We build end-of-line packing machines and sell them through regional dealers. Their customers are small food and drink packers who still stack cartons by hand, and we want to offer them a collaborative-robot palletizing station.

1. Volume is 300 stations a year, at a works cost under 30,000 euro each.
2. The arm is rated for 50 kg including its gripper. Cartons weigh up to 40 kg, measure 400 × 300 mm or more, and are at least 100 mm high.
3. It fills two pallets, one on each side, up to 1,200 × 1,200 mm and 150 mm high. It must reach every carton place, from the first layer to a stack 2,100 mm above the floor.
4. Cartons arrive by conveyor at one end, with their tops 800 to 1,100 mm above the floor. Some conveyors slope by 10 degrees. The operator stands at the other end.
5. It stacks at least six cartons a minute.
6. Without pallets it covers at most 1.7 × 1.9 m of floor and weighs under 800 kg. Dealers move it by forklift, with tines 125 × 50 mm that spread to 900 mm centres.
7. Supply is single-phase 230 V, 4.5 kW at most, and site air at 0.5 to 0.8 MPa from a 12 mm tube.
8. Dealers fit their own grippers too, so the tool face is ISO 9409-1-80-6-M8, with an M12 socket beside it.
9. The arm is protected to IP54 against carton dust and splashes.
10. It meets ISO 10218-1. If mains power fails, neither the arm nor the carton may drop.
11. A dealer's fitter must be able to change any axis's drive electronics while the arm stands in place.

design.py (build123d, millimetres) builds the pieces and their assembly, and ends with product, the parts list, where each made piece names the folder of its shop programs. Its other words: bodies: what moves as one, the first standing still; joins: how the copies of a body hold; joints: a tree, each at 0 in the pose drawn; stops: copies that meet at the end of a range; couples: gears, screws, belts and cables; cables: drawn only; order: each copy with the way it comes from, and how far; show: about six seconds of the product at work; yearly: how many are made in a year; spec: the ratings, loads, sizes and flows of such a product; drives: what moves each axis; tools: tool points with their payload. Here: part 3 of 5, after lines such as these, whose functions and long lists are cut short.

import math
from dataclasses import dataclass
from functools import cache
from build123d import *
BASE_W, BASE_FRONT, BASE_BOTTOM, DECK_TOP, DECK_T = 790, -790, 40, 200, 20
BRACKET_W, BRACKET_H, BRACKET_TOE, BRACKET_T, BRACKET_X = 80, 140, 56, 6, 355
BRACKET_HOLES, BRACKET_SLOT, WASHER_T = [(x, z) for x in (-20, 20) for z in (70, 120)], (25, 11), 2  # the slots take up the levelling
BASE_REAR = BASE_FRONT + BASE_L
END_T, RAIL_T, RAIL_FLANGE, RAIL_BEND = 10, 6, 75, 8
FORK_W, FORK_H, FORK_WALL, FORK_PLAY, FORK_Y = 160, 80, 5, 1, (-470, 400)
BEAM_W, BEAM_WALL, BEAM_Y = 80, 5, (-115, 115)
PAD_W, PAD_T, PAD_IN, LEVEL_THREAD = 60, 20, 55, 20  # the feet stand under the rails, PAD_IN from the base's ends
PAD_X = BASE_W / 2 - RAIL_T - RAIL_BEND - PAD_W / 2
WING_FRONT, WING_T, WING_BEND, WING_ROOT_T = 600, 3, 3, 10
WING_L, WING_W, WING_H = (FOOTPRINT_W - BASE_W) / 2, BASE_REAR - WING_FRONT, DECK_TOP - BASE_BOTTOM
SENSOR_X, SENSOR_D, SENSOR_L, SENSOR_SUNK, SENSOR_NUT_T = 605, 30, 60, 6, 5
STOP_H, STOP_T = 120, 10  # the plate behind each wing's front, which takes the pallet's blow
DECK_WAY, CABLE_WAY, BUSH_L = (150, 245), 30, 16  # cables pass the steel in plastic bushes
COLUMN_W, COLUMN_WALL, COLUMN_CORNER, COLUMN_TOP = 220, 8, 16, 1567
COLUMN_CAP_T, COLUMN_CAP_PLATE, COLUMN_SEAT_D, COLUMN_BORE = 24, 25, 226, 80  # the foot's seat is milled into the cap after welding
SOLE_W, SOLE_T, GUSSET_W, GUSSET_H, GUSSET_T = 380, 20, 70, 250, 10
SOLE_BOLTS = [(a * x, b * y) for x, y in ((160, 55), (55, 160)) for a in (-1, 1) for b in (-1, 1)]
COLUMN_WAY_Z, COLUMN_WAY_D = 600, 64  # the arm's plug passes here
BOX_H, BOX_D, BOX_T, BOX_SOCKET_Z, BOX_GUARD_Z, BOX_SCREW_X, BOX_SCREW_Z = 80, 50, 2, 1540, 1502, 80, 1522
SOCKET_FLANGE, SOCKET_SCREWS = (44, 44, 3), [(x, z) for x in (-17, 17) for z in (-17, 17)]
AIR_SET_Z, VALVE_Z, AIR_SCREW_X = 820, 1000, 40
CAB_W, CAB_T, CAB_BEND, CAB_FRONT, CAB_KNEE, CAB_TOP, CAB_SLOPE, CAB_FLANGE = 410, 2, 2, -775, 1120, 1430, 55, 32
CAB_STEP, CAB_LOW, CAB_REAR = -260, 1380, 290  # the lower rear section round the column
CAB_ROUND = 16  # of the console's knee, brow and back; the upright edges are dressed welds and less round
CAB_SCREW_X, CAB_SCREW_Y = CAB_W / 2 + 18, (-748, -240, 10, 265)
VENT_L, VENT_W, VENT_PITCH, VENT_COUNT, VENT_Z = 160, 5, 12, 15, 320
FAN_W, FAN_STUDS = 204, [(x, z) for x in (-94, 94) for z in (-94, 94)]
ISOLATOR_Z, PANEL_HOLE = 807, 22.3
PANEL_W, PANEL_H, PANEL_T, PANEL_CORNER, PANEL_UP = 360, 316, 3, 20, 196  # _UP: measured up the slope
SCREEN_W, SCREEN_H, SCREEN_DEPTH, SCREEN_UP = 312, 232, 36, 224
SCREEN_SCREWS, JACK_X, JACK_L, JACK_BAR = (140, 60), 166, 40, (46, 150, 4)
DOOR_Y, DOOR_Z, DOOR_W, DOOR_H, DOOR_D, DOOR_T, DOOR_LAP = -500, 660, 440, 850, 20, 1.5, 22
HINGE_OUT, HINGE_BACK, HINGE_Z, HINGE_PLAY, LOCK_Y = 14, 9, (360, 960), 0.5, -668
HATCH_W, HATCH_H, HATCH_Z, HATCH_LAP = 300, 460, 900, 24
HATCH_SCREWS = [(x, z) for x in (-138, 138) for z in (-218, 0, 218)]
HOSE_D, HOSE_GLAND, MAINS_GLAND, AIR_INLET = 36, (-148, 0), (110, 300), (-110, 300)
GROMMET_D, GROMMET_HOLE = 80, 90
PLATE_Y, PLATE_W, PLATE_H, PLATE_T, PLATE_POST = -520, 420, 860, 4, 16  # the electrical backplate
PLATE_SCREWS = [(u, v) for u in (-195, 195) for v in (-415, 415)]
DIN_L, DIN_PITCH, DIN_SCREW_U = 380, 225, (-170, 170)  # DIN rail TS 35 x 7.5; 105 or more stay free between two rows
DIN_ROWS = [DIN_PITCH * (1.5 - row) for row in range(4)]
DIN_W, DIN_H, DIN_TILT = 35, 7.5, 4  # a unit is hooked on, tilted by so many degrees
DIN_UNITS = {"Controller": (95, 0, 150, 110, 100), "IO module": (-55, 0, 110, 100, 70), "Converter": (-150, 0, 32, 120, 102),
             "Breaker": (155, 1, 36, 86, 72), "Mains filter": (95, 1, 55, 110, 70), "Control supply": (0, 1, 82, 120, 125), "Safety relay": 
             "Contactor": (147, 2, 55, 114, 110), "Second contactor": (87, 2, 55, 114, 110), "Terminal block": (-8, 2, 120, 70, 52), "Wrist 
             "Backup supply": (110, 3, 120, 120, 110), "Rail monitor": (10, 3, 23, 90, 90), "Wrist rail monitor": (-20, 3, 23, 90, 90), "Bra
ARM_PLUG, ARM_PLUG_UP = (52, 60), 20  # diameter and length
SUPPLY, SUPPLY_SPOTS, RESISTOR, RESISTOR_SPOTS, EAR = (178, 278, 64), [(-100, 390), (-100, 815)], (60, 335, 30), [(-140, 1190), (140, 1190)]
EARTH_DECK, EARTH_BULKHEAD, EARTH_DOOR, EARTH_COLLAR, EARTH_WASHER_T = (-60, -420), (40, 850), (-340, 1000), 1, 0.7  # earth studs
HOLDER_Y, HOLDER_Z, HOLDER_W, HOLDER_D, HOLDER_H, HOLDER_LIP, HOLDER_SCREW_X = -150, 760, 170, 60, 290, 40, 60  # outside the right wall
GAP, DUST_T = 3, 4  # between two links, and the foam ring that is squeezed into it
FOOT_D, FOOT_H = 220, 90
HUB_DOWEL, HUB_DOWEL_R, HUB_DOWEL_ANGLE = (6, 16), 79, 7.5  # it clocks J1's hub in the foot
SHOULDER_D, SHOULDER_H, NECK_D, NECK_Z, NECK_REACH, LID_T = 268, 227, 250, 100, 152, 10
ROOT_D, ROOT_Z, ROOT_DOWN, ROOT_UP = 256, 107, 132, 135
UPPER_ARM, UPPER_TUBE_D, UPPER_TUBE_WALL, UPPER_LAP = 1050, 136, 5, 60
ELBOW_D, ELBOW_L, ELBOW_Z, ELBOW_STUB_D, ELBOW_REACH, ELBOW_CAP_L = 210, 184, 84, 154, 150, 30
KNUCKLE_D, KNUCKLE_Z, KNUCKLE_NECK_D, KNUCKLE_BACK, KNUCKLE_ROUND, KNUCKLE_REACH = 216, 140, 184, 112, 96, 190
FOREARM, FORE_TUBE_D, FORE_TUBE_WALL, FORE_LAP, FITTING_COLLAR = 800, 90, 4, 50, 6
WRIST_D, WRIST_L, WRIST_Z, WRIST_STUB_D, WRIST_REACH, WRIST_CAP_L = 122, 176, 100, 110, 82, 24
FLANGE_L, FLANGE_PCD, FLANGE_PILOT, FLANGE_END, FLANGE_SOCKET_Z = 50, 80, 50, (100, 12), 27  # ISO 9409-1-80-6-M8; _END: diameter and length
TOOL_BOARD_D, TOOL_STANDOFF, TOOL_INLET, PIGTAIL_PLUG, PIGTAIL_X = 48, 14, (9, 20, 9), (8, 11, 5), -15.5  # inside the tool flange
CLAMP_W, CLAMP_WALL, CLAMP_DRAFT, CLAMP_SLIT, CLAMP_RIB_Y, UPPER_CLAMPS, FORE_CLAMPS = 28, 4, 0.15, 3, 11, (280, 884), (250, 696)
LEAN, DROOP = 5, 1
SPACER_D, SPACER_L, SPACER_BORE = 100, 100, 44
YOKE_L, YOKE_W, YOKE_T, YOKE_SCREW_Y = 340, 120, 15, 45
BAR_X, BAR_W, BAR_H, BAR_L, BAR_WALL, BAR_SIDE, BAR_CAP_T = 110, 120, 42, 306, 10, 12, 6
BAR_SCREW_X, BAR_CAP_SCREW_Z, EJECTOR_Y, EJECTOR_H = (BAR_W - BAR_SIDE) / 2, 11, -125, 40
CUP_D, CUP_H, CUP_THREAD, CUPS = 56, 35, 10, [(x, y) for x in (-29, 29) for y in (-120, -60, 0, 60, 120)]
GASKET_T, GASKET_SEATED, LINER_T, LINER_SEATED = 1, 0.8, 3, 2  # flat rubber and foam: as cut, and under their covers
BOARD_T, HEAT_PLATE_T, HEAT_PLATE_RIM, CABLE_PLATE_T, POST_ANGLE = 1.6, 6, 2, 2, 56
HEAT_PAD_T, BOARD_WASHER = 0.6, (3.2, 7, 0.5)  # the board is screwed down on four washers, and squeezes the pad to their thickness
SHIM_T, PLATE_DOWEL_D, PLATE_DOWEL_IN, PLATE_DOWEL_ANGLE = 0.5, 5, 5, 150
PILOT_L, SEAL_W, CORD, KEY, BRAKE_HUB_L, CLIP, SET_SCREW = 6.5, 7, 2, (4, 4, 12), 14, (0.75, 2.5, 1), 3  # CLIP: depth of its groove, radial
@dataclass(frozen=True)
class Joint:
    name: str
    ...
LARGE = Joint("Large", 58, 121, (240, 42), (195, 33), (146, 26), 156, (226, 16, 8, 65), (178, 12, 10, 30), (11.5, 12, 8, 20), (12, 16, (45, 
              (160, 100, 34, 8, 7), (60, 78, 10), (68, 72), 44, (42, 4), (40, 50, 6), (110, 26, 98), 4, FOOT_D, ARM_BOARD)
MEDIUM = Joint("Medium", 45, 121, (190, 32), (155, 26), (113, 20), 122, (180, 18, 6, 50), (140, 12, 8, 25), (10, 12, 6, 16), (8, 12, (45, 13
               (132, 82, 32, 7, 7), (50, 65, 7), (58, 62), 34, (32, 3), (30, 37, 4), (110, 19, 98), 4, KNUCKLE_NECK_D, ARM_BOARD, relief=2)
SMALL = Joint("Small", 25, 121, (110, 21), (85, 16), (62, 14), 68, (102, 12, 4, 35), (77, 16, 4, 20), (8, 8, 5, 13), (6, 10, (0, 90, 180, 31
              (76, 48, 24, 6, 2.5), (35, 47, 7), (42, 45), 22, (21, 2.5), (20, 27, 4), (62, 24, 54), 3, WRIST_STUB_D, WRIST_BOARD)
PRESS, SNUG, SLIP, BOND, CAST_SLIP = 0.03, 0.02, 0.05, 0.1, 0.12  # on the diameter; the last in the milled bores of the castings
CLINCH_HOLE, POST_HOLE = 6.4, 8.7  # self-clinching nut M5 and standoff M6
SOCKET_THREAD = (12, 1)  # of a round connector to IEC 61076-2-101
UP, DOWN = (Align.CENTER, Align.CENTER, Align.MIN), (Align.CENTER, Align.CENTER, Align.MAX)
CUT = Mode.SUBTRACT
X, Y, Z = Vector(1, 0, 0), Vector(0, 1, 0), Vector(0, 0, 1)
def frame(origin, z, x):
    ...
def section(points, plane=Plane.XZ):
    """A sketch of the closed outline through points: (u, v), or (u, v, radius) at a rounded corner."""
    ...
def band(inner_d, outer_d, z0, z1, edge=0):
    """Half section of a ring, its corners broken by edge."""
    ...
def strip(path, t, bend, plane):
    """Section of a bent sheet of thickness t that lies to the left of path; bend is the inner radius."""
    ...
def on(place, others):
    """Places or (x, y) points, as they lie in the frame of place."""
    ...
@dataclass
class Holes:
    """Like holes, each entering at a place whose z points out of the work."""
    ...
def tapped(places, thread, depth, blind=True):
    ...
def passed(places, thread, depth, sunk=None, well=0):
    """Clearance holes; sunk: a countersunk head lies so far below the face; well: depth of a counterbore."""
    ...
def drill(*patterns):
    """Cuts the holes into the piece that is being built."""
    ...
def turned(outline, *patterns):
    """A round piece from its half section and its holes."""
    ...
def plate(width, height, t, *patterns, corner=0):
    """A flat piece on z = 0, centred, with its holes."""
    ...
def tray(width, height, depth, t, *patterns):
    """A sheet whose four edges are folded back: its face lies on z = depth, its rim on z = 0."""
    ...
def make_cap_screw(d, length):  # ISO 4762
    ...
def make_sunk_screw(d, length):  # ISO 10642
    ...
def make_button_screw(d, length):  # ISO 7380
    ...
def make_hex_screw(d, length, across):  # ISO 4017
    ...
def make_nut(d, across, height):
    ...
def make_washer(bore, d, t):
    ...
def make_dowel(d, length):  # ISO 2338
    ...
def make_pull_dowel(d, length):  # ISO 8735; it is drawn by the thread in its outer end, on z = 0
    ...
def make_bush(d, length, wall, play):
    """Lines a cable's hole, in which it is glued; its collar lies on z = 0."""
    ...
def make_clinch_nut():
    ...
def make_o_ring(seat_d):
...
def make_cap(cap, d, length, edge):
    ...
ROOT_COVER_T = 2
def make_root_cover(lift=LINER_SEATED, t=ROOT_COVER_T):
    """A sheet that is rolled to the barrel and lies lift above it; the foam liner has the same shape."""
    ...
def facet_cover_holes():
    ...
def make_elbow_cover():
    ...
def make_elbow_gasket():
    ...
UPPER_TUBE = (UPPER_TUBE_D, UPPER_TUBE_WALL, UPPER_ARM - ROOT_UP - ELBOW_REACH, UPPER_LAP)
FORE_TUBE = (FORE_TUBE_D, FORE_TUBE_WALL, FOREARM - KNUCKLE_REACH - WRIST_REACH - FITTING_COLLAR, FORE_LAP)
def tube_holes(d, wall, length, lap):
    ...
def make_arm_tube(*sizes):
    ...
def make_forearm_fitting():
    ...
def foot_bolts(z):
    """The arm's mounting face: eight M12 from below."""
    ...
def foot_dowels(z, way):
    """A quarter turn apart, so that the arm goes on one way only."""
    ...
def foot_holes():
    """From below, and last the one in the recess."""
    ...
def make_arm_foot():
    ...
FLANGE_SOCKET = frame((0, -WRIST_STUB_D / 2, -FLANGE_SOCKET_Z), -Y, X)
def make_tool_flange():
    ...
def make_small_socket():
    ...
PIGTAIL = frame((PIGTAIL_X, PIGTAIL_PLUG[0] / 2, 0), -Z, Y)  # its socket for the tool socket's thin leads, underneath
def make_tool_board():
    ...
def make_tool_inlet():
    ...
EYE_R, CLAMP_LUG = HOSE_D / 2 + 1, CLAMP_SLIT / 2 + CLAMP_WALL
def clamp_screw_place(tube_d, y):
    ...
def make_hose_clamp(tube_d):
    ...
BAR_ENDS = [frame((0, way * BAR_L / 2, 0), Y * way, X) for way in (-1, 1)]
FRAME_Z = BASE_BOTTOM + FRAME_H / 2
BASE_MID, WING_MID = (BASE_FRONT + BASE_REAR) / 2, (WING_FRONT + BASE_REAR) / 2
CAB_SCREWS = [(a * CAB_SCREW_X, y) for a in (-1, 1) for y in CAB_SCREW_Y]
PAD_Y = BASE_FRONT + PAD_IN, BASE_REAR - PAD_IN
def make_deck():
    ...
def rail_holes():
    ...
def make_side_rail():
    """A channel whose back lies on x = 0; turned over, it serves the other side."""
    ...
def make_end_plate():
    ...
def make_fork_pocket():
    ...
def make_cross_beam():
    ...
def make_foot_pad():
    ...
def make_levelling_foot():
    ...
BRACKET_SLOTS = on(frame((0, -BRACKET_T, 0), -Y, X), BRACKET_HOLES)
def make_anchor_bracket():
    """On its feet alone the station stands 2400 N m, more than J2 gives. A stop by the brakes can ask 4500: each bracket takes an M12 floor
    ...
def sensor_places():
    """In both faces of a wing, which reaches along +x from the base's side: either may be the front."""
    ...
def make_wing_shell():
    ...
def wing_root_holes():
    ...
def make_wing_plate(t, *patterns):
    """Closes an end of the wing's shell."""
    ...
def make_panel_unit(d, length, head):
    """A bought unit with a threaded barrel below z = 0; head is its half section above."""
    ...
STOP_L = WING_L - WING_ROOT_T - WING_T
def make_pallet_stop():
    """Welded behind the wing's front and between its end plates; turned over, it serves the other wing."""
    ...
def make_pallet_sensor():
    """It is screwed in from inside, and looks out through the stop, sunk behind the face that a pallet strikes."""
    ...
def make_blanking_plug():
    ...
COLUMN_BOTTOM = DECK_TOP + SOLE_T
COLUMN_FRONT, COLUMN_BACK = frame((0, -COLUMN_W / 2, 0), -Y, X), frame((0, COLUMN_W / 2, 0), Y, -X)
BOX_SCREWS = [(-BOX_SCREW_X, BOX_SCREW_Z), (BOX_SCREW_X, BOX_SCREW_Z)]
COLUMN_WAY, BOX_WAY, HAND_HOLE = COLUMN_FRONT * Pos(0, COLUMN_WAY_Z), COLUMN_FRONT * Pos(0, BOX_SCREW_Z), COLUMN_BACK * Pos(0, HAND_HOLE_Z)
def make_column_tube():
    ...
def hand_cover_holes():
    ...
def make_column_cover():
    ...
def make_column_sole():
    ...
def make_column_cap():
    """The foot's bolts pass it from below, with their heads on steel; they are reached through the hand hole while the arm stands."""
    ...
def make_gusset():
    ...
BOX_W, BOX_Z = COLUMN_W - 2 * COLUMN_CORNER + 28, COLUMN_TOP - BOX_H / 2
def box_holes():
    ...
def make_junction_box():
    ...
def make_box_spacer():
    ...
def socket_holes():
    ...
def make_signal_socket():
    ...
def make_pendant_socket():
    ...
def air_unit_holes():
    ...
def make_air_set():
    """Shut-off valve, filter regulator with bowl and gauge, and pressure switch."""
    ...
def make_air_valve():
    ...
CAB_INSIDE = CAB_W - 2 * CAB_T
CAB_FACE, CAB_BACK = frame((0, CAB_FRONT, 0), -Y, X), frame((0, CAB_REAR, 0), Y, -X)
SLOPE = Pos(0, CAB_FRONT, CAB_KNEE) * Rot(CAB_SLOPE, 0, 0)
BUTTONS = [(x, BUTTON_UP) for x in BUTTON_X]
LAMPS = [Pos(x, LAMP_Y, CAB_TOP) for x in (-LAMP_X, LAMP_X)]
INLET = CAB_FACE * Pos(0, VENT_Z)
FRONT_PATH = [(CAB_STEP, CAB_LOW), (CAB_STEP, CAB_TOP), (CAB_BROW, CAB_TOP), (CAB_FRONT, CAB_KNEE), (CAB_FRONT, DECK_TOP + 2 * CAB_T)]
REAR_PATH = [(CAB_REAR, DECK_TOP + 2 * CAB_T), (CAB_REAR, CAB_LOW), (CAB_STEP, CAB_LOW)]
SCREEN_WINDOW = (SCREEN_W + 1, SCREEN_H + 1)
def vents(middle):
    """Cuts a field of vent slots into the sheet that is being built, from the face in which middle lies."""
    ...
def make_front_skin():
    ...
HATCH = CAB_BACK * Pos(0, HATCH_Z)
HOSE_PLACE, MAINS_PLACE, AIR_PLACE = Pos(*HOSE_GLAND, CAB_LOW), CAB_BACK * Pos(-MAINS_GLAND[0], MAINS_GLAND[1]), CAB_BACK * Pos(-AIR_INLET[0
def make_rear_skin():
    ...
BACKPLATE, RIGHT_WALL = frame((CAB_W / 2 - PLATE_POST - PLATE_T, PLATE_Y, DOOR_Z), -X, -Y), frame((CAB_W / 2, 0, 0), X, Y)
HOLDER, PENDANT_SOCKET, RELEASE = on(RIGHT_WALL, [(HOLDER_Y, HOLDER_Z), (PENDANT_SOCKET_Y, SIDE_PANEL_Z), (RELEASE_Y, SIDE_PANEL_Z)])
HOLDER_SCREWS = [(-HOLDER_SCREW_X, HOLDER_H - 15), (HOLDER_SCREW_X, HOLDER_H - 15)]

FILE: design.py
def make_side_wall(way):
    """The right wall (way 1) carries the backplate and the pendant; the left one has the door's opening."""
    outer = way * CAB_W / 2
    outline = [FRONT_PATH[-1], REAR_PATH[0], (*REAR_PATH[1], CAB_BEND + CAB_T), FRONT_PATH[0], *[(*p, CAB_ROUND + CAB_T) for p in FRONT_PATH[1:-1]]]
    foot = [(outer - way * CAB_T, DECK_TOP + 20), (outer - way * CAB_T, DECK_TOP), (outer + way * CAB_FLANGE, DECK_TOP)]
    with BuildPart() as piece:
        extrude(section(outline, Plane.YZ.offset(outer)), CAB_T, dir=-way * X)
        extrude(strip(foot[::way], CAB_T, CAB_BEND, Plane.XZ.offset(-CAB_FRONT)), CAB_REAR - CAB_FRONT, dir=Y)
        drill(passed([Pos(way * CAB_SCREW_X, y, DECK_TOP + CAB_T) for y in CAB_SCREW_Y], 8, CAB_T))
        if way > 0:
            drill(Holes(on(BACKPLATE * Pos(0, 0, CAB_T - PLATE_POST - PLATE_T), PLATE_SCREWS), POST_HOLE, CAB_T),
                  Holes(on(HOLDER, HOLDER_SCREWS), CLINCH_HOLE, CAB_T), Holes([PENDANT_SOCKET, RELEASE], PANEL_HOLE, CAB_T))
        else:
            with BuildSketch(Plane.YZ.offset(outer)):
                with Locations((DOOR_Y, DOOR_Z)):
                    RectangleRounded(DOOR_W - 2 * DOOR_LAP, DOOR_H - 2 * DOOR_LAP, 10)
            extrude(amount=CAB_T, mode=CUT)
    return piece.part


BULKHEAD_H = CAB_LOW - CAB_T - DECK_TOP
BULKHEAD = frame((0, CAB_STEP + CAB_T, DECK_TOP), -Y, X)
GROMMET = Pos(0, COLUMN_WAY_Z - DECK_TOP, CAB_T)
SUPPLIES, RESISTORS = [on(Pos(0, -DECK_TOP, CAB_T), spots) for spots in (SUPPLY_SPOTS, RESISTOR_SPOTS)]


def bulkhead_screws():
    return [p for units, (_, height, _) in ((SUPPLIES, SUPPLY), (RESISTORS, RESISTOR)) for unit in units for p in on(unit, ear_places(height))]


def make_bulkhead():
    with BuildPart() as piece:
        Box(CAB_INSIDE, BULKHEAD_H, CAB_T, align=(Align.CENTER, Align.MIN, Align.MIN))
        vents(Pos(0, BULKHEAD_H - 130, CAB_T))
        drill(Holes([GROMMET], GROMMET_HOLE, CAB_T), Holes(bulkhead_screws(), CLINCH_HOLE, CAB_T))
    return piece.part


def make_grommet():
    bore, hole = GROMMET_D / 2, GROMMET_HOLE / 2
    return turned([(bore, -CAB_T - 2), (hole + 1, -CAB_T - 2), (hole + 1, -CAB_T), (hole, -CAB_T), (hole, 0), (hole + 4, 0), (hole + 4, 3), (bore, 3)])


def hatch_holes():
    return passed(on(Pos(0, 0, CAB_T), HATCH_SCREWS), 5, CAB_T)


def make_service_cover():
    with BuildPart() as piece:
        with BuildSketch():
            RectangleRounded(HATCH_W, HATCH_H, 10)
        extrude(amount=CAB_T)
        vents(Pos(0, 100, CAB_T))
        drill(hatch_holes())
    return piece.part


DOOR = frame((-CAB_W / 2, DOOR_Y, DOOR_Z), -X, -Y)
LOCK = Pos(DOOR_Y - LOCK_Y, 0, DOOR_D)


def make_door():
    return tray(DOOR_W, DOOR_H, DOOR_D, DOOR_T, Holes([LOCK], PANEL_HOLE, DOOR_T))


def make_hinge_pin():
    with BuildPart() as piece:
        revolve(section([(0, -40), (7, -40, 4), (7, 0), (3.5, 0), (3.5, 30), (0, 30)]), Axis.Z)
        Box(HINGE_OUT, 6, 34, align=(Align.MIN, Align.CENTER, Align.MAX))
    return piece.part


def make_hinge_sleeve():
    with BuildPart() as piece:
        Box(6, HINGE_BACK, 34, align=(Align.CENTER, Align.MAX, Align.MIN))
        revolve(section([(0, 0), (7, 0), (7, 40, 4), (0, 40)]), Axis.Z)
        Cylinder(3.55, 31, align=UP, mode=CUT)
    return piece.part


LOCK_HEAD = 2 * HINGE_OUT - DOOR_D  # meets the wall when the door is right open
LOCK_BACK, CAM_T, CAM_SQUARE = -DOOR_D - CAB_T - 1, 3, 6  # the cam passes 1 behind the wall


def make_lock_body():
    with BuildPart() as piece:
        revolve(section([(5, LOCK_BACK), (11, LOCK_BACK), (11, 0), (15, 0), (14, LOCK_HEAD), (8, LOCK_HEAD), (8, 2), (5, 2)]), Axis.Z)
        with BuildSketch(Plane.XY.offset(2)):  # a quarter turn for the spindle's nose
            with Locations((-2, -2)):
                Rectangle(20, 20, align=Align.MIN)
            Circle(12, mode=Mode.INTERSECT)
        extrude(amount=LOCK_HEAD, mode=CUT)
    return piece.part


def spindle_thread():
    return tapped([frame((0, 0, LOCK_BACK - CAM_T + 0.2), -Z, X)], 4, 10)


def make_lock_spindle():
    with BuildPart() as piece:
        revolve(section([(0, LOCK_BACK), (4.95, LOCK_BACK), (4.95, 2), (7.9, 2), (7.9, 4), (0, 4)]), Axis.Z)
        with Locations((0, 0, 2)):
            Box(11, 4, 2, align=(Align.MIN, Align.CENTER, Align.MIN))
            Box(7, 7, 5.5, align=UP)
        with Locations((0, 0, LOCK_BACK)):
            Box(CAM_SQUARE, CAM_SQUARE, CAM_T - 0.2, align=DOWN)
        drill(spindle_thread())
    return piece.part


def make_lock_cam():
    with BuildPart() as piece:
        with BuildSketch(Plane.XY.offset(LOCK_BACK)):
            with Locations((17, 0)):
                SlotOverall(54, 20)
            Rectangle(CAM_SQUARE + SLIP, CAM_SQUARE + SLIP, mode=CUT)
        extrude(amount=-CAM_T)
    return piece.part


def make_console_panel():
    with BuildPart() as piece:
        with BuildSketch():
            with Locations((0, PANEL_UP)):
                RectangleRounded(PANEL_W, PANEL_H, PANEL_CORNER)
            with Locations((0, SCREEN_UP)):
                Rectangle(*SCREEN_WINDOW, mode=CUT)
            with Locations(*BUTTONS):
                Circle(PANEL_HOLE / 2, mode=CUT)
        extrude(amount=PANEL_T)
    return piece.part


def screen_threads():
    x, y = SCREEN_SCREWS
    return tapped(on(frame((0, 0, -SCREEN_DEPTH), -Z, X), [(a * x, b * y) for a in (-1, 1) for b in (-1, 1)]), 4, 9)


def make_touch_screen():
    with BuildPart() as piece:
        with BuildSketch():
            RectangleRounded(SCREEN_W + 14, SCREEN_H + 14, 6)
        extrude(amount=2)
        Box(SCREEN_W, SCREEN_H, SCREEN_DEPTH, align=DOWN)
        drill(screen_threads())
    return piece.part


def screen_clamp_holes():
    (x, y), t = SCREEN_SCREWS, JACK_BAR[2]
    offset = (JACK_X - x) / 2
    return [passed([Pos(-offset, a * y, t) for a in (-1, 1)], 4, t), tapped([Pos(offset, a * y, t) for a in (-1, 1)], 4, t, blind=False)]


def make_screen_clamp():
    """Screwed to the screen's back; its two jack screws bear on the skin and draw the bezel onto the panel."""
    return plate(*JACK_BAR, *screen_clamp_holes(), corner=4)


def make_push_button():
    return make_panel_unit(22, 36, [(14, 0), (14, 2), (12.5, 4), (9.5, 4), (9.5, 3), (9, 3), (9, 5, 1), (0, 5)])


def make_mode_selector():
    """Without its key."""
    with BuildPart() as piece:
        add(make_panel_unit(22, 36, [(14, 0), (14, 2), (12.5, 4), (8, 4), (8, 10, 1), (0, 10)]))
        with Locations((0, 0, 2)):
            Box(2, 8, 8, align=UP, mode=CUT)
    return piece.part


def make_stop_button():
    return make_panel_unit(22, 48, [(15, 0), (15, 10), (11, 10), (11, 18), (20, 20), (20, 32, 8), (0, 32)])


def make_stop_legend():
    return turned(band(PANEL_HOLE, 58, 0, 1))


def make_lamp_base():
    return make_panel_unit(22, 20, [(25, 0), (25, 16), (0, 16)])


def make_lamp_dome():
    return turned([(0, 16), (24, 16), (24, 42, 20), (0, 42)])


def make_isolator_handle():
    with BuildPart() as piece:
        with BuildSketch():
            RectangleRounded(64, 64, 6)
        extrude(amount=8)
        revolve(section([(0, -14), (11, -14), (11, 8), (25, 8), (23, 20), (0, 20)]), Axis.Z)
        Box(12, 48, 36, align=UP)
    return piece.part


def make_isolator_switch():
    with BuildPart() as piece:
        Box(60, 70, 60, align=DOWN)
        Cylinder(11, 14, align=DOWN, mode=CUT)
    return piece.part


def make_stud():
    return turned([(0, 0), (2, 0), (2, 11.5), (1.5, 12), (0, 12)])


def make_earth_stud():
    return turned([(0, 0), (6, 0), (6, EARTH_COLLAR), (3, EARTH_COLLAR), (3, 11.5), (2.5, 12), (0, 12)])


def make_filter_fan():
    with BuildPart() as piece:
        Box(FAN_W, FAN_W, 4, align=UP)
        Box(VENT_L + 16, VENT_L + 16, 22, align=UP)
        Box(120, 120, 60, align=UP)
        revolve(section(band(46, 114, 0, 60)), Axis.Z, mode=CUT)
        with Locations((0, 0, 56)), PolarLocations(0, 2):
            Box(118, 6, 4, align=UP)
        with Locations((0, 0, 4)):  # filter mat
            Cylinder(58, 8, align=UP)
        drill(passed(on(Pos(0, 0, 4), FAN_STUDS), 4, 4))
    return piece.part


def make_gland(thread_d, bore):
    r = thread_d / 2
    return turned([(bore / 2, -12), (r, -12), (r, 0), (r + 4, 0), (r + 4, 5), (r + 1, 5), (r + 1, 9), (r + 3, 9), (r + 3, 24, 4), (bore / 2, 24)])


def ear_places(height):
    """The two screws of a unit, above and below it."""
    return [(0, a * (height + EAR) / 2) for a in (-1, 1)]


def unit_place(name):
    return BACKPLATE * Pos(DIN_UNITS[name][0], DIN_ROWS[DIN_UNITS[name][1]], DIN_H)


DIN_SCREWS = [(u, v) for v in DIN_ROWS for u in DIN_SCREW_U]


def backplate_holes():
    top = Pos(0, 0, PLATE_T)
    return [passed(on(top, PLATE_SCREWS), 6, PLATE_T), tapped(on(top, DIN_SCREWS), 4, PLATE_T, blind=False)]


def make_backplate():
    return plate(PLATE_W, PLATE_H, PLATE_T, *backplate_holes(), corner=6)


def make_plate_post():
    return turned(band(6, POST_HOLE, 0, PLATE_POST))


def make_din_rail():
    with BuildPart() as piece:
        extrude(strip([(-17.5, 6.5), (-13.5, 6.5), (-13.5, 0), (13.5, 0), (13.5, 6.5), (17.5, 6.5)], 1, 0.5, Plane.YZ), DIN_L / 2, both=True)
        drill(passed([Pos(u, 0, 1) for u in DIN_SCREW_U], 4, 1))
    return piece.part


def make_din_unit(name):
    """Its hook hangs on the upper lip of the rail, whose face lies on z = 0. Its spring latch snaps behind the lower lip, and a screwdriver frees it from the front."""
    _, _, width, height, depth = DIN_UNITS[name]
    h, lip = height / 2, DIN_W / 2
    hook = [(lip, 0), (lip, -1), (lip - 2, -1.4), (lip - 2, -3), (lip + 6, -3), (lip + 6, 0)]
    latch = [(-lip - 2, 0), (-lip - 2, 15), (-lip - 0.8, 15), (-lip - 0.8, -2.2), (-lip, -2.2), (0.5 - lip, -1.2), (0.5 - lip, -1), (-lip, -1), (-lip, 15), (1 - lip, 15), (1 - lip, 0)]
    with BuildPart() as piece:
        extrude(section([*hook, (h, 0), (h, depth - 12), (h - 12, depth), (12 - h, depth), (-h, depth - 12), (-h, 0), *latch], Plane.YZ), width / 2, both=True)
    return piece.part


ARM_PLUG_AT = Pos(0, ARM_PLUG_UP, DIN_UNITS["Arm connector"][4])


def make_arm_connector():
    """With the plug of the arm's harness in it."""
    d, length = ARM_PLUG
    with BuildPart() as piece:
        add(make_din_unit("Arm connector"))
        about(ARM_PLUG_AT, [(0, 0), (d / 2, 0), (d / 2, length, 6), (0, length)])
    return piece.part


def make_eared_unit(width, height, depth):
    with BuildPart() as piece:
        Box(width, height, depth, align=UP)
        with Locations(*ear_places(height)):
            Box(30, EAR, 2, align=UP)
        drill(passed(on(Pos(0, 0, 2), ear_places(height)), 5, 2))
    return piece.part


def holder_holes():
    return passed(on(Pos(0, 0, CAB_T), HOLDER_SCREWS), 5, CAB_T)


def make_pendant_holder():
    with BuildPart() as piece:
        extrude(strip([(HOLDER_LIP, HOLDER_D), (0, HOLDER_D), (0, 0), (HOLDER_H, 0)], CAB_T, CAB_BEND, Plane.YZ), HOLDER_W / 2, both=True)
        drill(holder_holes())
    return piece.part


PENDANT = (160, 250, 51)


def make_pendant():
    with BuildPart() as piece:
        Box(*PENDANT, align=(Align.CENTER, Align.MIN, Align.MIN))
        fillet(piece.edges(), 8)
        with Locations((0, PENDANT[1] - 30, PENDANT[2])):  # its own stop button
            Cylinder(15, 18, align=UP)
        with Locations((PENDANT[0] / 2, PENDANT[1] / 2, PENDANT[2] / 2)):  # the enabling switch, under the fingers that hold it
            Box(12, 70, 22)
    return piece.part


# ---- Where everything stands
@dataclass(frozen=True)
class Drive:
    """One cartridge in the arm."""
    number: int
    size: Joint
    copy: int  # which of its size
    case: Location  # its frame in the link that holds the motor
    hub: Location  # the same, clocked with the link that its hub enters
    case_body: str
    hub_body: str
    housing: str
    mate: str

    rim = property(lambda j: j.hub * Pos(0, 0, -GAP))


def drive(number, size, copy, origin, z, case_x, hub_x, *names):
    return Drive(number, size, copy, frame(origin, z, case_x), frame(origin, z, hub_x), *names)


UPPER_WAY, FORE_WAY = Z.rotate(Axis.X, LEAN), Y.rotate(Axis.X, -DROOP)
FOOT = frame((0, 0, COLUMN_TOP), Z, -Y)
J1_AT = Vector(0, 0, COLUMN_TOP + FOOT_H + GAP)
J2_AT = J1_AT + Vector(-NECK_REACH - GAP, 0, NECK_Z)
J3_AT = J2_AT + UPPER_WAY * UPPER_ARM + X * (ELBOW_Z - ROOT_Z)
J4_AT = J3_AT + FORE_WAY * FOREARM + X * (GAP + KNUCKLE_Z - WRIST_Z)
J5_AT = J4_AT + Vector(-GAP - WRIST_REACH, WRIST_Z, 0)
J6_AT = J5_AT + Vector(0, GAP + WRIST_REACH, -WRIST_Z)
J1 = drive(1, LARGE, 1, J1_AT, Z, -X, -Y, "shoulder", "base", "Shoulder housing-1", "Arm foot-1")
J2 = drive(2, LARGE, 2, J2_AT, -X, UPPER_WAY, Z, "upper arm", "shoulder", "Upper arm root-1", "Shoulder housing-1")
J3 = drive(3, MEDIUM, 1, J3_AT, -X, -UPPER_WAY, FORE_WAY, "upper arm", "forearm", "Elbow housing-1", "Forearm root-1")

J4 = drive(4, SMALL, 1, J4_AT, X, -FORE_WAY, -Y, "forearm", "wrist 1", "Wrist housing-1", "Wrist housing-2")
J5 = drive(5, SMALL, 2, J5_AT, -Y, X, Z, "wrist 1", "wrist 2", "Wrist housing-2", "Wrist housing-3")
J6 = drive(6, SMALL, 3, J6_AT, Z, -Y, X, "wrist 2", "tool", "Wrist housing-3", "Tool flange-1")
DRIVES = [J1, J2, J3, J4, J5, J6]
WRISTS = [J4, J5, J6]
KNUCKLE = frame(J3.rim.position, X, FORE_WAY)
UPPER_TUBE_AT, FORE_TUBE_AT, FITTING = J2.case * ROOT_SPIGOT, KNUCKLE * KNUCKLE_SPIGOT, J4.case * WRIST_RIM
UPPER_CLAMP_AT = [frame((J2.case * Pos(s, 0, ROOT_Z)).position, UPPER_WAY, X.cross(UPPER_WAY)) for s in UPPER_CLAMPS]
FORE_CLAMP_AT = [frame((KNUCKLE * Pos(s, 0, KNUCKLE_Z)).position, FORE_WAY, X.cross(FORE_WAY)) for s in FORE_CLAMPS]
CLAMP_AT = [(p, UPPER_TUBE_D) for p in UPPER_CLAMP_AT] + [(p, FORE_TUBE_D) for p in FORE_CLAMP_AT]
TOOL, TOOL_BOARD = J6.rim * Pos(0, 0, -FLANGE_L), J6.hub * Pos(0, 0, SLIP_BACK - TOOL_STANDOFF - BOARD_T)
YOKE = TOOL * Pos(0, 0, -SPACER_L - YOKE_T)
CUP_FACE = YOKE * Pos(0, 0, -BAR_H - CUP_H)
BARS = [YOKE * Pos(x, 0, -BAR_H / 2) for x in (-BAR_X, BAR_X)]
EJECTORS = [bar * Pos(0, EJECTOR_Y, BAR_H / 2) for bar in BARS]
BAR_END_AT = [bar * end for bar in BARS for end in BAR_ENDS]
MANIFOLD = YOKE * Pos(-BAR_X, 0, YOKE_T)

FLIP = Rot(180, 0, 0)
ENDS = [frame((0, BASE_FRONT + END_T, FRAME_Z), -Y, X), frame((0, BASE_REAR - END_T, FRAME_Z), Y, -X)]
BRACKETS = [Pos(x, y, 0) * Rot(0, 0, turn) for y, turn in ((BASE_FRONT, 0), (BASE_REAR, 180)) for x in (-BRACKET_X, BRACKET_X)]
RAILS = [Pos(-BASE_W / 2, 0, FRAME_Z) * Rot(0, 180, 0), Pos(BASE_W / 2, 0, FRAME_Z)]
PADS = [(a * PAD_X, y) for y in PAD_Y for a in (-1, 1)]
WINGS = [Pos(-BASE_W / 2, WING_MID, BASE_BOTTOM) * Rot(0, 0, 180), Pos(BASE_W / 2, WING_MID, BASE_BOTTOM)]
SENSORS, PLUGS = [WINGS[0] * sensor_places()[1], WINGS[1] * sensor_places()[0]], [WINGS[0] * sensor_places()[0], WINGS[1] * sensor_places()[1]]
STOPS = [Pos(way * (BASE_W / 2 + WING_ROOT_T + STOP_L / 2), WING_FRONT + WING_T + STOP_T / 2, BASE_BOTTOM + STOP_H / 2) * frame((0, way * STOP_T / 2, 0), -way * Y, way * X) for way in (-1, 1)]
GUSSETS = [Rot(0, 0, 90 * k) * frame((COLUMN_W / 2, GUSSET_T / 2, COLUMN_BOTTOM), -Y, X) for k in range(4)]
BOX, AIR_SET, VALVE = COLUMN_FRONT * Pos(0, BOX_Z), COLUMN_BACK * Pos(0, AIR_SET_Z), COLUMN_BACK * Pos(0, VALVE_Z)
BOX_SOCKET, GUARD_SOCKET = [COLUMN_FRONT * Pos(0, z, BOX_D) for z in (BOX_SOCKET_Z, BOX_GUARD_Z)]
SCREEN, BUTTON_AT = SLOPE * Pos(0, SCREEN_UP, PANEL_T), on(SLOPE * Pos(0, 0, PANEL_T), BUTTONS)
SCREEN_CLAMPS = [SCREEN * Rot(0, 0, turn) * Pos((SCREEN_SCREWS[0] + JACK_X) / 2, 0, -SCREEN_DEPTH) * FLIP for turn in (0, 180)]
JACKS = [p for clamp in SCREEN_CLAMPS for p in on(clamp, screen_clamp_holes()[1].places)]
JACK_OUT = JACK_L - (SCREEN_DEPTH + JACK_BAR[2] - PANEL_T - CAB_T)
EARTHS = [Pos(*EARTH_DECK, DECK_TOP), BULKHEAD * Pos(*EARTH_BULKHEAD, CAB_T), frame((DOOR_T - DOOR_D - CAB_W / 2, *EARTH_DOOR), X, Z)]
ISOLATOR, FAN = CAB_FACE * Pos(0, ISOLATOR_Z), INLET * Pos(0, 0, -CAB_T) * FLIP
HINGES = [Pos(-CAB_W / 2 - HINGE_OUT, DOOR_Y + DOOR_W / 2 + HINGE_BACK, z) for z in HINGE_Z]
# The upper hinge stands on its head, so that the door can't be lifted off
HINGE_PINS, HINGE_SLEEVES = [HINGES[0], HINGES[1] * Pos(0, 0, HINGE_PLAY) * FLIP], [HINGES[0], HINGES[1] * Rot(0, 180, 0)]
PENDANT_AT = HOLDER * Pos(0, CAB_T, HOLDER_D - CAB_T - PENDANT[2] - 1)
CLINCHED = [*on(HATCH, HATCH_SCREWS), *on(HOLDER, HOLDER_SCREWS), *on(BULKHEAD, bulkhead_screws())]
# Whatever has an M22 barrel, and the thickness behind which its nut sits
NUTTED = [*[(p, PANEL_T + CAB_T) for p in BUTTON_AT], *[(p, CAB_T) for p in (*LAMPS, MAINS_PLACE, AIR_PLACE)], (PENDANT_SOCKET, CAB_T), (RELEASE, CAB_T), (DOOR * LOCK, DOOR_T)]


def behind(place, t):
    return place * Pos(0, 0, -t) * FLIP


BUSHES = [*[behind(rail * rail_holes()[1].places[0], RAIL_T) for rail in RAILS], Pos(*DECK_WAY, DECK_TOP), BOX_WAY]


def copies(piece, places):
    return [place * piece for place in places]


def cased(s, places=(Location(),)):
    """Places in each cartridge of a size, on the motor's side."""
    return [j.case * p for j in DRIVES if j.size is s for p in places]


def hubbed(s, places=(Location(),)):
    """The same on the output's side."""
    return [j.hub * p for j in DRIVES if j.size is s for p in places]


def boarded(board, places=(Location(),)):
    return [j.case * Pos(0, 0, j.size.board_z) * p for j in DRIVES if j.size.board is board for p in places]


def bearing_places(s):
    return [Pos(0, 0, s.back + 4), Pos(0, 0, s.case_end)]


def tube_bearing_places(s):
    return [Pos(0, 0, s.shaft_end - s.tube_bearing[2])]


def o_ring_place(groove_z):
    return Pos(0, 0, groove_z + 0.675 * CORD)


def pilot_ring_places(s):
    return [o_ring_place(1.8), o_ring_place(s.back - PILOT_L + 2)]


def small_screws(s):
    """Thread and length of the screws of the motor case, the end shield, the brake and the heat plate."""
    return (s.thread, 12), (s.thread, 16), (s.thread, 20), (s.board.post[3], 5 * math.ceil((HEAT_PLATE_T + s.plate_z - s.brake_z + 7) / 5))


def plate_screw_places(s):
    return on(Pos(0, 0, s.plate_z), heat_plate_holes(s.board)[0].seats)


UNDER_PAD = Pos(0, 0, -BOARD_WASHER[2])
UNDER_PLATE = UNDER_PAD * Pos(0, 0, -HEAT_PLATE_T)
# Where a hub or the forearm's fitting enters a rim: the holes of its screws and of its dowels
PORTS = {"Shoulder": [port_holes(LARGE, J2.rim, NECK_D)], "Elbow": [port_holes(MEDIUM, J3.rim, KNUCKLE_NECK_D)],
         "Wrist": [port_holes(SMALL, rim, WRIST_STUB_D) for rim in (FITTING, J4.rim, J5.rim, J6.rim)]}
RIM_DOWELS = {"Shoulder": (LARGE.dowels[0], 40), "Elbow": (MEDIUM.dowels[0], 24), "Wrist": (SMALL.dowels[0], 20)}
FOOT_SCREWS, FOOT_BOLTS = on(FOOT, foot_holes()[0].seats), on(FOOT, foot_bolts(-COLUMN_CAP_T))


def rim_screw_places(rim):
    return [p for screws, _ in PORTS[rim] for p in screws.seats]


def rim_dowel_places(rim):
    return [p * Pos(0, 0, -0.5) for _, dowels in PORTS[rim] for p in dowels.places]


if __name__ == "__main__":
    assembly = Compound(children=[
        Pos(0, BASE_MID, DECK_TOP - DECK_T) * make_deck(),  # Deck-1
        *copies(make_side_rail(), RAILS),  # Side rail
        *copies(make_end_plate(), ENDS),  # End plate
        *copies(make_fork_pocket(), [frame((-BASE_W / 2, y, FRAME_Z), X, Y) for y in FORK_Y]),  # Fork pocket
        *copies(make_cross_beam(), [frame((RAIL_FLANGE - BASE_W / 2, y, FRAME_Z), X, Y) for y in BEAM_Y]),  # Cross beam
        *copies(make_foot_pad(), on(Pos(0, 0, BASE_BOTTOM + RAIL_T), PADS)),  # Foot pad
        *copies(make_levelling_foot(), on(Location(), PADS)),  # Levelling foot
        *copies(make_nut(LEVEL_THREAD, 30, 10), on(Pos(0, 0, BASE_BOTTOM - 10), PADS)),  # Foot lock nut
        *copies(make_anchor_bracket(), BRACKETS),  # Anchor bracket
        *copies(make_washer(10.5, 20, WASHER_T), [p for bracket in BRACKETS for p in on(bracket, BRACKET_SLOTS)]),  # Bracket washer
        *copies(make_cap_screw(10, 20), [p * Pos(0, 0, WASHER_T) for bracket in BRACKETS for p in on(bracket, BRACKET_SLOTS)]),  # Bracket screw
        *copies(make_wing_shell(), WINGS),  # Wing shell
        *copies(make_wing_plate(WING_ROOT_T, *wing_root_holes()), [wing * frame((0, 0, 0), X, Y) for wing in WINGS]),  # Wing root plate
        *copies(make_wing_plate(WING_T), [wing * frame((WING_L - WING_T, 0, 0), X, Y) for wing in WINGS]),  # Wing end plate
        *copies(make_pallet_stop(), STOPS),  # Pallet stop
        *copies(make_cap_screw(10, 16), [behind(p, RAIL_T) for rail in RAILS for p in on(rail, rail_holes()[0].places)]),  # Wing screw
        *copies(make_pallet_sensor(), [p * Pos(0, 0, -SENSOR_SUNK) for p in SENSORS]),  # Pallet sensor
        *copies(make_blanking_plug(), PLUGS),  # Blanking plug
        *copies(make_nut(SENSOR_D, 36, SENSOR_NUT_T), [behind(p, WING_T + STOP_T) for p in SENSORS] + [behind(p, WING_T) for p in PLUGS]),  # Sensor nut
        *copies(make_nut(SENSOR_D, 36, SENSOR_NUT_T), [behind(p, WING_T + STOP_T + SENSOR_NUT_T) for p in SENSORS]),  # Sensor lock nut
        Pos(0, 0, COLUMN_BOTTOM) * make_column_tube(),  # Column tube-1
        Pos(0, 0, DECK_TOP) * make_column_sole(),  # Column sole-1
        FOOT * Pos(0, 0, -COLUMN_CAP_T) * make_column_cap(),  # Column cap-1
        *copies(make_gusset(), GUSSETS),  # Gusset
        *copies(make_cap_screw(16, 40), on(Pos(0, 0, COLUMN_BOTTOM), SOLE_BOLTS)),  # Column bolt
        HAND_HOLE * make_column_cover(),  # Column cover-1
        *copies(make_button_screw(5, 10), on(HAND_HOLE, hand_cover_holes().places)),  # Column cover screw
        BOX * make_junction_box(),  # Junction box-1
        *copies(make_button_screw(5, 60), on(BOX, box_holes()[0].places)),  # Box screw
        *copies(make_box_spacer(), on(COLUMN_FRONT, BOX_SCREWS)),  # Box spacer
        *copies(make_bush(CABLE_WAY, BUSH_L, 2, 3 * BOND), BUSHES),  # Cable bush
        COLUMN_WAY * make_bush(COLUMN_WAY_D, BUSH_L, 2, 3 * BOND),  # Harness bush-1
        BOX_SOCKET * make_signal_socket(),  # Signal socket-1
        *copies(make_button_screw(3, 10), on(BOX_SOCKET, socket_holes().places)),  # Socket screw
        *copies(make_nut(3, 5.5, 2.4), [behind(p, BOX_T) for p in on(BOX_SOCKET, SOCKET_SCREWS)]),  # Socket nut
        GUARD_SOCKET * make_small_socket(),  # Guard socket-1
        behind(GUARD_SOCKET, BOX_T) * make_nut(SOCKET_THREAD[0], 15, 3),  # Guard socket nut-1
        AIR_SET * make_air_set(),  # Air set-1
        VALVE * make_air_valve(),  # Air valve-1
        *copies(make_cap_screw(5, 12), on(AIR_SET, air_unit_holes().places) + on(VALVE, air_unit_holes().places)),  # Air unit screw
        Location() * make_front_skin(),  # Front skin-1
        Location() * make_rear_skin(),  # Rear skin-1
        Location() * make_side_wall(-1),  # Left wall-1
        Location() * make_side_wall(1),  # Right wall-1
        BULKHEAD * make_bulkhead(),  # Bulkhead-1
        BULKHEAD * GROMMET * make_grommet(),  # Grommet-1
        *copies(make_button_screw(8, 16), on(Pos(0, 0, DECK_TOP + CAB_T), CAB_SCREWS)),  # Cabinet screw
        HATCH * make_service_cover(),  # Service cover-1
        *copies(make_clinch_nut(), [behind(p, CAB_T) for p in CLINCHED]),  # Clinch nut
        *copies(make_button_screw(5, 10), [p * Pos(0, 0, CAB_T) for p in CLINCHED]),  # Sheet screw
        DOOR * make_door(),  # Door-1
        *copies(make_hinge_pin(), HINGE_PINS),  # Hinge pin
        *copies(make_hinge_sleeve(), HINGE_SLEEVES),  # Hinge sleeve
        DOOR * LOCK * make_lock_body(),  # Lock body-1
        DOOR * LOCK * make_lock_spindle(),  # Lock spindle-1
        DOOR * LOCK * make_lock_cam(),  # Lock cam-1
        behind(DOOR * LOCK, CAM_T - LOCK_BACK) * make_button_screw(4, 10),  # Lock screw-1
        SLOPE * make_console_panel(),  # Console panel-1
        SCREEN * make_touch_screen(),  # Touch screen-1
        *copies(make_screen_clamp(), SCREEN_CLAMPS),  # Screen clamp
        *copies(make_cap_screw(4, 12), [p for clamp in SCREEN_CLAMPS for p in on(clamp, screen_clamp_holes()[0].places)]),  # Screen screw
        *copies(make_hex_screw(4, JACK_L, 7), [p * Pos(0, 0, JACK_OUT) for p in JACKS]),  # Jack screw
        *copies(make_nut(4, 7, 3.2), JACKS),  # Jack nut
        BUTTON_AT[0] * make_stop_legend(),  # Stop legend-1
        BUTTON_AT[0] * Pos(0, 0, 1) * make_stop_button(),  # Stop button-1
        *copies(make_push_button(), BUTTON_AT[1:4]),  # Push button
        BUTTON_AT[4] * make_push_button(),  # Reset button-1
        BUTTON_AT[5] * make_mode_selector(),  # Mode selector-1
        RELEASE * make_push_button(),  # Release button-1
        PENDANT_SOCKET * make_pendant_socket(),  # Pendant socket-1
        *copies(make_lamp_base(), LAMPS),  # Lamp base
        *copies(make_lamp_dome(), LAMPS),  # Lamp dome
        MAINS_PLACE * make_gland(22, 13),  # Mains gland-1
        AIR_PLACE * make_gland(22, 12),  # Air inlet-1
        *copies(make_nut(22, 27, 4), [behind(*p) for p in NUTTED]),  # Panel nut
        HOSE_PLACE * make_gland(44, HOSE_D),  # Hose gland-1
        behind(HOSE_PLACE, CAB_T) * make_nut(44, 50, 6),  # Hose gland nut-1
        ISOLATOR * make_isolator_handle(),  # Isolator handle-1
        ISOLATOR * Pos(0, 0, -CAB_T) * make_isolator_switch(),  # Isolator switch-1
        FAN * make_filter_fan(),  # Filter fan-1
        *copies(make_stud(), on(FAN * Pos(0, 0, -CAB_T), FAN_STUDS)),  # Fan stud
        *copies(make_nut(4, 7, 3.2), on(FAN * Pos(0, 0, 4), FAN_STUDS)),  # Fan nut
        *copies(make_earth_stud(), EARTHS),  # Earth stud
        *copies(make_washer(6.4, 11, EARTH_WASHER_T), [p * Pos(0, 0, EARTH_COLLAR) for p in EARTHS]),  # Earth washer
        *copies(make_nut(6, 10, 5.2), [p * Pos(0, 0, EARTH_COLLAR + EARTH_WASHER_T) for p in EARTHS]),  # Earth nut
        BACKPLATE * Pos(0, 0, -PLATE_T) * make_backplate(),  # Backplate-1
        *copies(make_plate_post(), on(BACKPLATE * Pos(0, 0, -PLATE_T - PLATE_POST), PLATE_SCREWS)),  # Plate post
        *copies(make_cap_screw(6, 12), on(BACKPLATE, PLATE_SCREWS)),  # Plate screw
        *copies(make_din_rail(), [BACKPLATE * Pos(0, v) for v in DIN_ROWS]),  # DIN rail
        *copies(make_button_screw(4, 6), on(BACKPLATE * Pos(0, 0, 1), DIN_SCREWS)),  # Unit screw
        unit_place("Breaker") * make_din_unit("Breaker"),  # Breaker-1
        *copies(make_din_unit("Contactor"), [unit_place("Contactor"), unit_place("Second contactor")]),  # Contactor
        unit_place("Safety relay") * make_din_unit("Safety relay"),  # Safety relay-1
        unit_place("Control supply") * make_din_unit("Control supply"),  # Control supply-1
        unit_place("Terminal block") * make_din_unit("Terminal block"),  # Terminal block-1
        unit_place("Controller") * make_din_unit("Controller"),  # Controller-1
        unit_place("IO module") * make_din_unit("IO module"),  # IO module-1
        unit_place("Brake chopper") * make_din_unit("Brake chopper"),  # Brake chopper-1
        unit_place("Mains filter") * make_din_unit("Mains filter"),  # Mains filter-1
        unit_place("Backup supply") * make_din_unit("Backup supply"),  # Backup supply-1
        unit_place("Converter") * make_din_unit("Converter"),  # Converter-1
        unit_place("Wrist breaker") * make_din_unit("Wrist breaker"),  # Wrist breaker-1
        *copies(make_din_unit("Rail monitor"), [unit_place("Rail monitor"), unit_place("Wrist rail monitor")]),  # Rail monitor
        unit_place("Arm connector") * make_arm_connector(),  # Arm connector-1
        *copies(make_eared_unit(*SUPPLY), on(BULKHEAD, SUPPLIES)),  # Drive supply
        *copies(make_eared_unit(*RESISTOR), on(BULKHEAD, RESISTORS)),  # Brake resistor
        HOLDER * make_pendant_holder(),  # Pendant holder-1
        PENDANT_AT * make_pendant(),  # Teach pendant-1
        FOOT * make_arm_foot(),  # Arm foot-1
        *copies(make_dowel(10, 28), on(FOOT, foot_dowels(-14, 1))),  # Foot dowel
        *copies(make_cap_screw(12, 50), FOOT_BOLTS),  # Foot bolt
        *copies(make_washer(10.5, 20, WASHER_T), FOOT_SCREWS),  # Foot washer
        *copies(make_cap_screw(10, 60), [p * Pos(0, 0, WASHER_T) for p in FOOT_SCREWS]),  # Foot screw
        J1.hub * hub_dowel_place(LARGE.hub_face - HUB_DOWEL[1] / 2, 1)[0] * make_dowel(*HUB_DOWEL),  # Hub dowel-1
        J1.case * make_shoulder_housing(),  # Shoulder housing-1
        J1.case * Pos(0, 0, SHOULDER_H) * make_cap(*LID_SIZES),  # Shoulder lid-1
        J1.case * o_ring_place(SHOULDER_H + CAP_GROOVE) * make_o_ring(LID[0]),  # Lid O-ring-1
        J2.case * make_upper_arm_root(),  # Upper arm root-1
        J2.case * make_root_cover(0, LINER_T),  # Root liner-1
        J2.case * make_root_cover(),  # Root cover-1
        *copies(make_button_screw(4, 10), on(J2.case, root_cover_places(LINER_SEATED + ROOT_COVER_T))),  # Root cover screw
        UPPER_TUBE_AT * make_arm_tube(*UPPER_TUBE),  # Upper arm tube-1
        J3.case * make_elbow_housing(),  # Elbow housing-1
        J3.case * Pos(0, 0, ELBOW_L) * make_cap(*ELBOW_CAP_SIZES),  # Elbow cap-1
        J3.case * o_ring_place(ELBOW_L + CAP_GROOVE) * make_o_ring(ELBOW_CAP[0]),  # Elbow O-ring-1
        *copies(make_cap_screw(4, 12), on(J1.case * Pos(0, 0, SHOULDER_H), cap_holes(LID, LID_T).seats) + on(J3.case * Pos(0, 0, ELBOW_L), cap_holes(ELBOW_CAP, ELBOW_CAP_L).seats)),  # Cap screw
        KNUCKLE * make_forearm_root(),  # Forearm root-1
        KNUCKLE * FACET * make_elbow_gasket(),  # Elbow gasket-1
        KNUCKLE * FACET * Pos(0, 0, GASKET_SEATED) * make_elbow_cover(),  # Elbow cover-1
        *copies(make_sunk_screw(4, 12), on(KNUCKLE * FACET * Pos(0, 0, GASKET_SEATED), facet_cover_holes().seats)),  # Elbow cover screw
        FORE_TUBE_AT * make_arm_tube(*FORE_TUBE),  # Forearm tube-1
        FITTING * make_forearm_fitting(),  # Forearm fitting-1
        *copies(make_button_screw(6, 12), on(UPPER_TUBE_AT, tube_holes(*UPPER_TUBE).places) + on(FORE_TUBE_AT, tube_holes(*FORE_TUBE).places)),  # Tube screw
        *copies(make_hose_clamp(UPPER_TUBE_D), UPPER_CLAMP_AT),  # Upper hose clamp
        *copies(make_hose_clamp(FORE_TUBE_D), FORE_CLAMP_AT),  # Forearm hose clamp
        *copies(make_cap_screw(5, 16), [p * clamp_screw_place(d, CLAMP_LUG) for p, d in CLAMP_AT]),  # Clamp screw
        *copies(make_nut(5, 8, 4.7), [p * clamp_screw_place(d, -CLAMP_LUG) for p, d in CLAMP_AT]),  # Clamp nut
        *copies(make_wrist_housing(), cased(SMALL)),  # Wrist housing
        *copies(make_cap(*WRIST_CAP_SIZES), cased(SMALL, [Pos(0, 0, WRIST_L)])),  # Wrist cap
        *copies(make_o_ring(WRIST_CAP[0]), cased(SMALL, [o_ring_place(WRIST_L + CAP_GROOVE)])),  # Wrist O-ring
        *copies(make_cap_screw(3, 10), cased(SMALL, on(Pos(0, 0, WRIST_L), cap_holes(WRIST_CAP, WRIST_CAP_L).seats))),  # Wrist cap screw
        J6.rim * make_tool_flange(),  # Tool flange-1
        J6.rim * FLANGE_SOCKET * make_small_socket(),  # Tool socket-1
        *copies(make_slip_ring(), hubbed(SMALL)),  # Slip ring
        *copies(make_cap_screw(3, 8), [j.hub * p for j in (J4, J5) for p in slip_places(SLIP_BACK)]),  # Slip ring screw
        *copies(make_standoff(TOOL_STANDOFF), on(J6.hub, slip_places(SLIP_BACK))),  # Tool standoff
        TOOL_BOARD * make_tool_board(),  # Tool board-1
        TOOL_BOARD * Pos(0, 0, BOARD_T) * make_tool_inlet(),  # Tool board inlet-1
        TOOL_BOARD * PIGTAIL * make_side_socket(*PIGTAIL_PLUG),  # Tool board outlet-1
        *copies(make_cap_screw(3, 6), on(TOOL_BOARD, slip_places(0))),  # Tool board screw
        *copies(make_sunk_screw(8, 40), rim_screw_places("Shoulder")),  # Shoulder rim screw
        *copies(make_pull_dowel(*RIM_DOWELS["Shoulder"]), rim_dowel_places("Shoulder")),  # Shoulder rim dowel
        *copies(make_sunk_screw(6, 25), rim_screw_places("Elbow")),  # Elbow rim screw
        *copies(make_pull_dowel(*RIM_DOWELS["Elbow"]), rim_dowel_places("Elbow")),  # Elbow rim dowel
        *copies(make_sunk_screw(5, 20), rim_screw_places("Wrist")),  # Wrist rim screw
        *copies(make_pull_dowel(*RIM_DOWELS["Wrist"]), rim_dowel_places("Wrist")),  # Wrist rim dowel
        *copies(make_reducer_ring(LARGE), cased(LARGE)),  # Large reducer ring

        *copies(make_circular_spline(LARGE), hubbed(LARGE)),  # Large circular spline
        *copies(make_wave_generator(LARGE), cased(LARGE)),  # Large wave generator
        J1.hub * make_base_hub(),  # Base hub-1
        J2.hub * make_output_hub(LARGE),  # Large output hub-1
        *copies(make_wire_tube(LARGE), hubbed(LARGE)),  # Large wire tube
        *copies(make_motor_case(LARGE), cased(LARGE)),  # Large motor case
        *copies(make_end_shield(LARGE), cased(LARGE)),  # Large end shield
        *copies(make_lead_bush(LARGE), cased(LARGE, lead_bush_places(LARGE))),  # Large lead bush
        *copies(make_rotor_shaft(LARGE), cased(LARGE)),  # Large rotor shaft
        *copies(make_stator(LARGE), cased(LARGE)),  # Large stator
        *copies(make_rotor(LARGE), cased(LARGE)),  # Large rotor
        *copies(make_inner_ring(LARGE.bearing), cased(LARGE, bearing_places(LARGE))),  # Large bearing inner
        *copies(make_outer_ring(LARGE.bearing), cased(LARGE, bearing_places(LARGE))),  # Large bearing outer
        *copies(make_wave_washer(LARGE), cased(LARGE)),  # Large wave washer
        *copies(make_shaft_clip(LARGE), cased(LARGE)),  # Large shaft clip
        *copies(make_inner_ring(LARGE.tube_bearing), cased(LARGE, tube_bearing_places(LARGE))),  # Large tube bearing inner
        *copies(make_outer_ring(LARGE.tube_bearing), cased(LARGE, tube_bearing_places(LARGE))),  # Large tube bearing outer
        *copies(make_lip_seal(LARGE.nose_d, LARGE.seals[0]), hubbed(LARGE, [Pos(0, 0, PILOT_L - SEAL_W)])),  # Large hub seal
        *copies(make_lip_seal(LARGE.land_d, LARGE.seals[1]), cased(LARGE, [Pos(0, 0, LARGE.back - PILOT_L + SEAL_W) * FLIP])),  # Large motor seal
        *copies(make_o_ring(LARGE.pilot_d), cased(LARGE, pilot_ring_places(LARGE))),  # Large O-ring
        *copies(make_brake_body(LARGE), cased(LARGE)),  # Large brake body
        *copies(make_brake_disc(LARGE), cased(LARGE)),  # Large brake disc
        *copies(make_motor_track(LARGE), cased(LARGE)),  # Large motor encoder ring
        *copies(make_output_track(LARGE), hubbed(LARGE)),  # Large output encoder ring
        *copies(make_board_post(LARGE), cased(LARGE, post_places(LARGE.board, LARGE.brake_z))),  # Large board post
        *copies(make_dowel(PLATE_DOWEL_D, plate_dowel_length(LARGE)), cased(LARGE, plate_dowel_places(LARGE.board, plate_dowel_z(LARGE)))),  # Large plate dowel
        *copies(make_dust_ring(LARGE), hubbed(LARGE, [Pos(0, 0, -GAP)])),  # Large dust ring
        *copies(make_running_ring(LARGE), cased(LARGE)),  # Large running ring
        *copies(make_cap_screw(*LARGE.ring_screws[2:]), cased(LARGE, ring_places(LARGE, LARGE.spline[1], -1))),  # Large ring screw
        *copies(make_cap_screw(*LARGE.hub_screws[2:]), hubbed(LARGE, hub_holes(LARGE)[0].seats)),  # Large hub screw
        *copies(make_sunk_screw(*small_screws(LARGE)[0]), cased(LARGE, case_holes(LARGE)[1].seats)),  # Large case screw
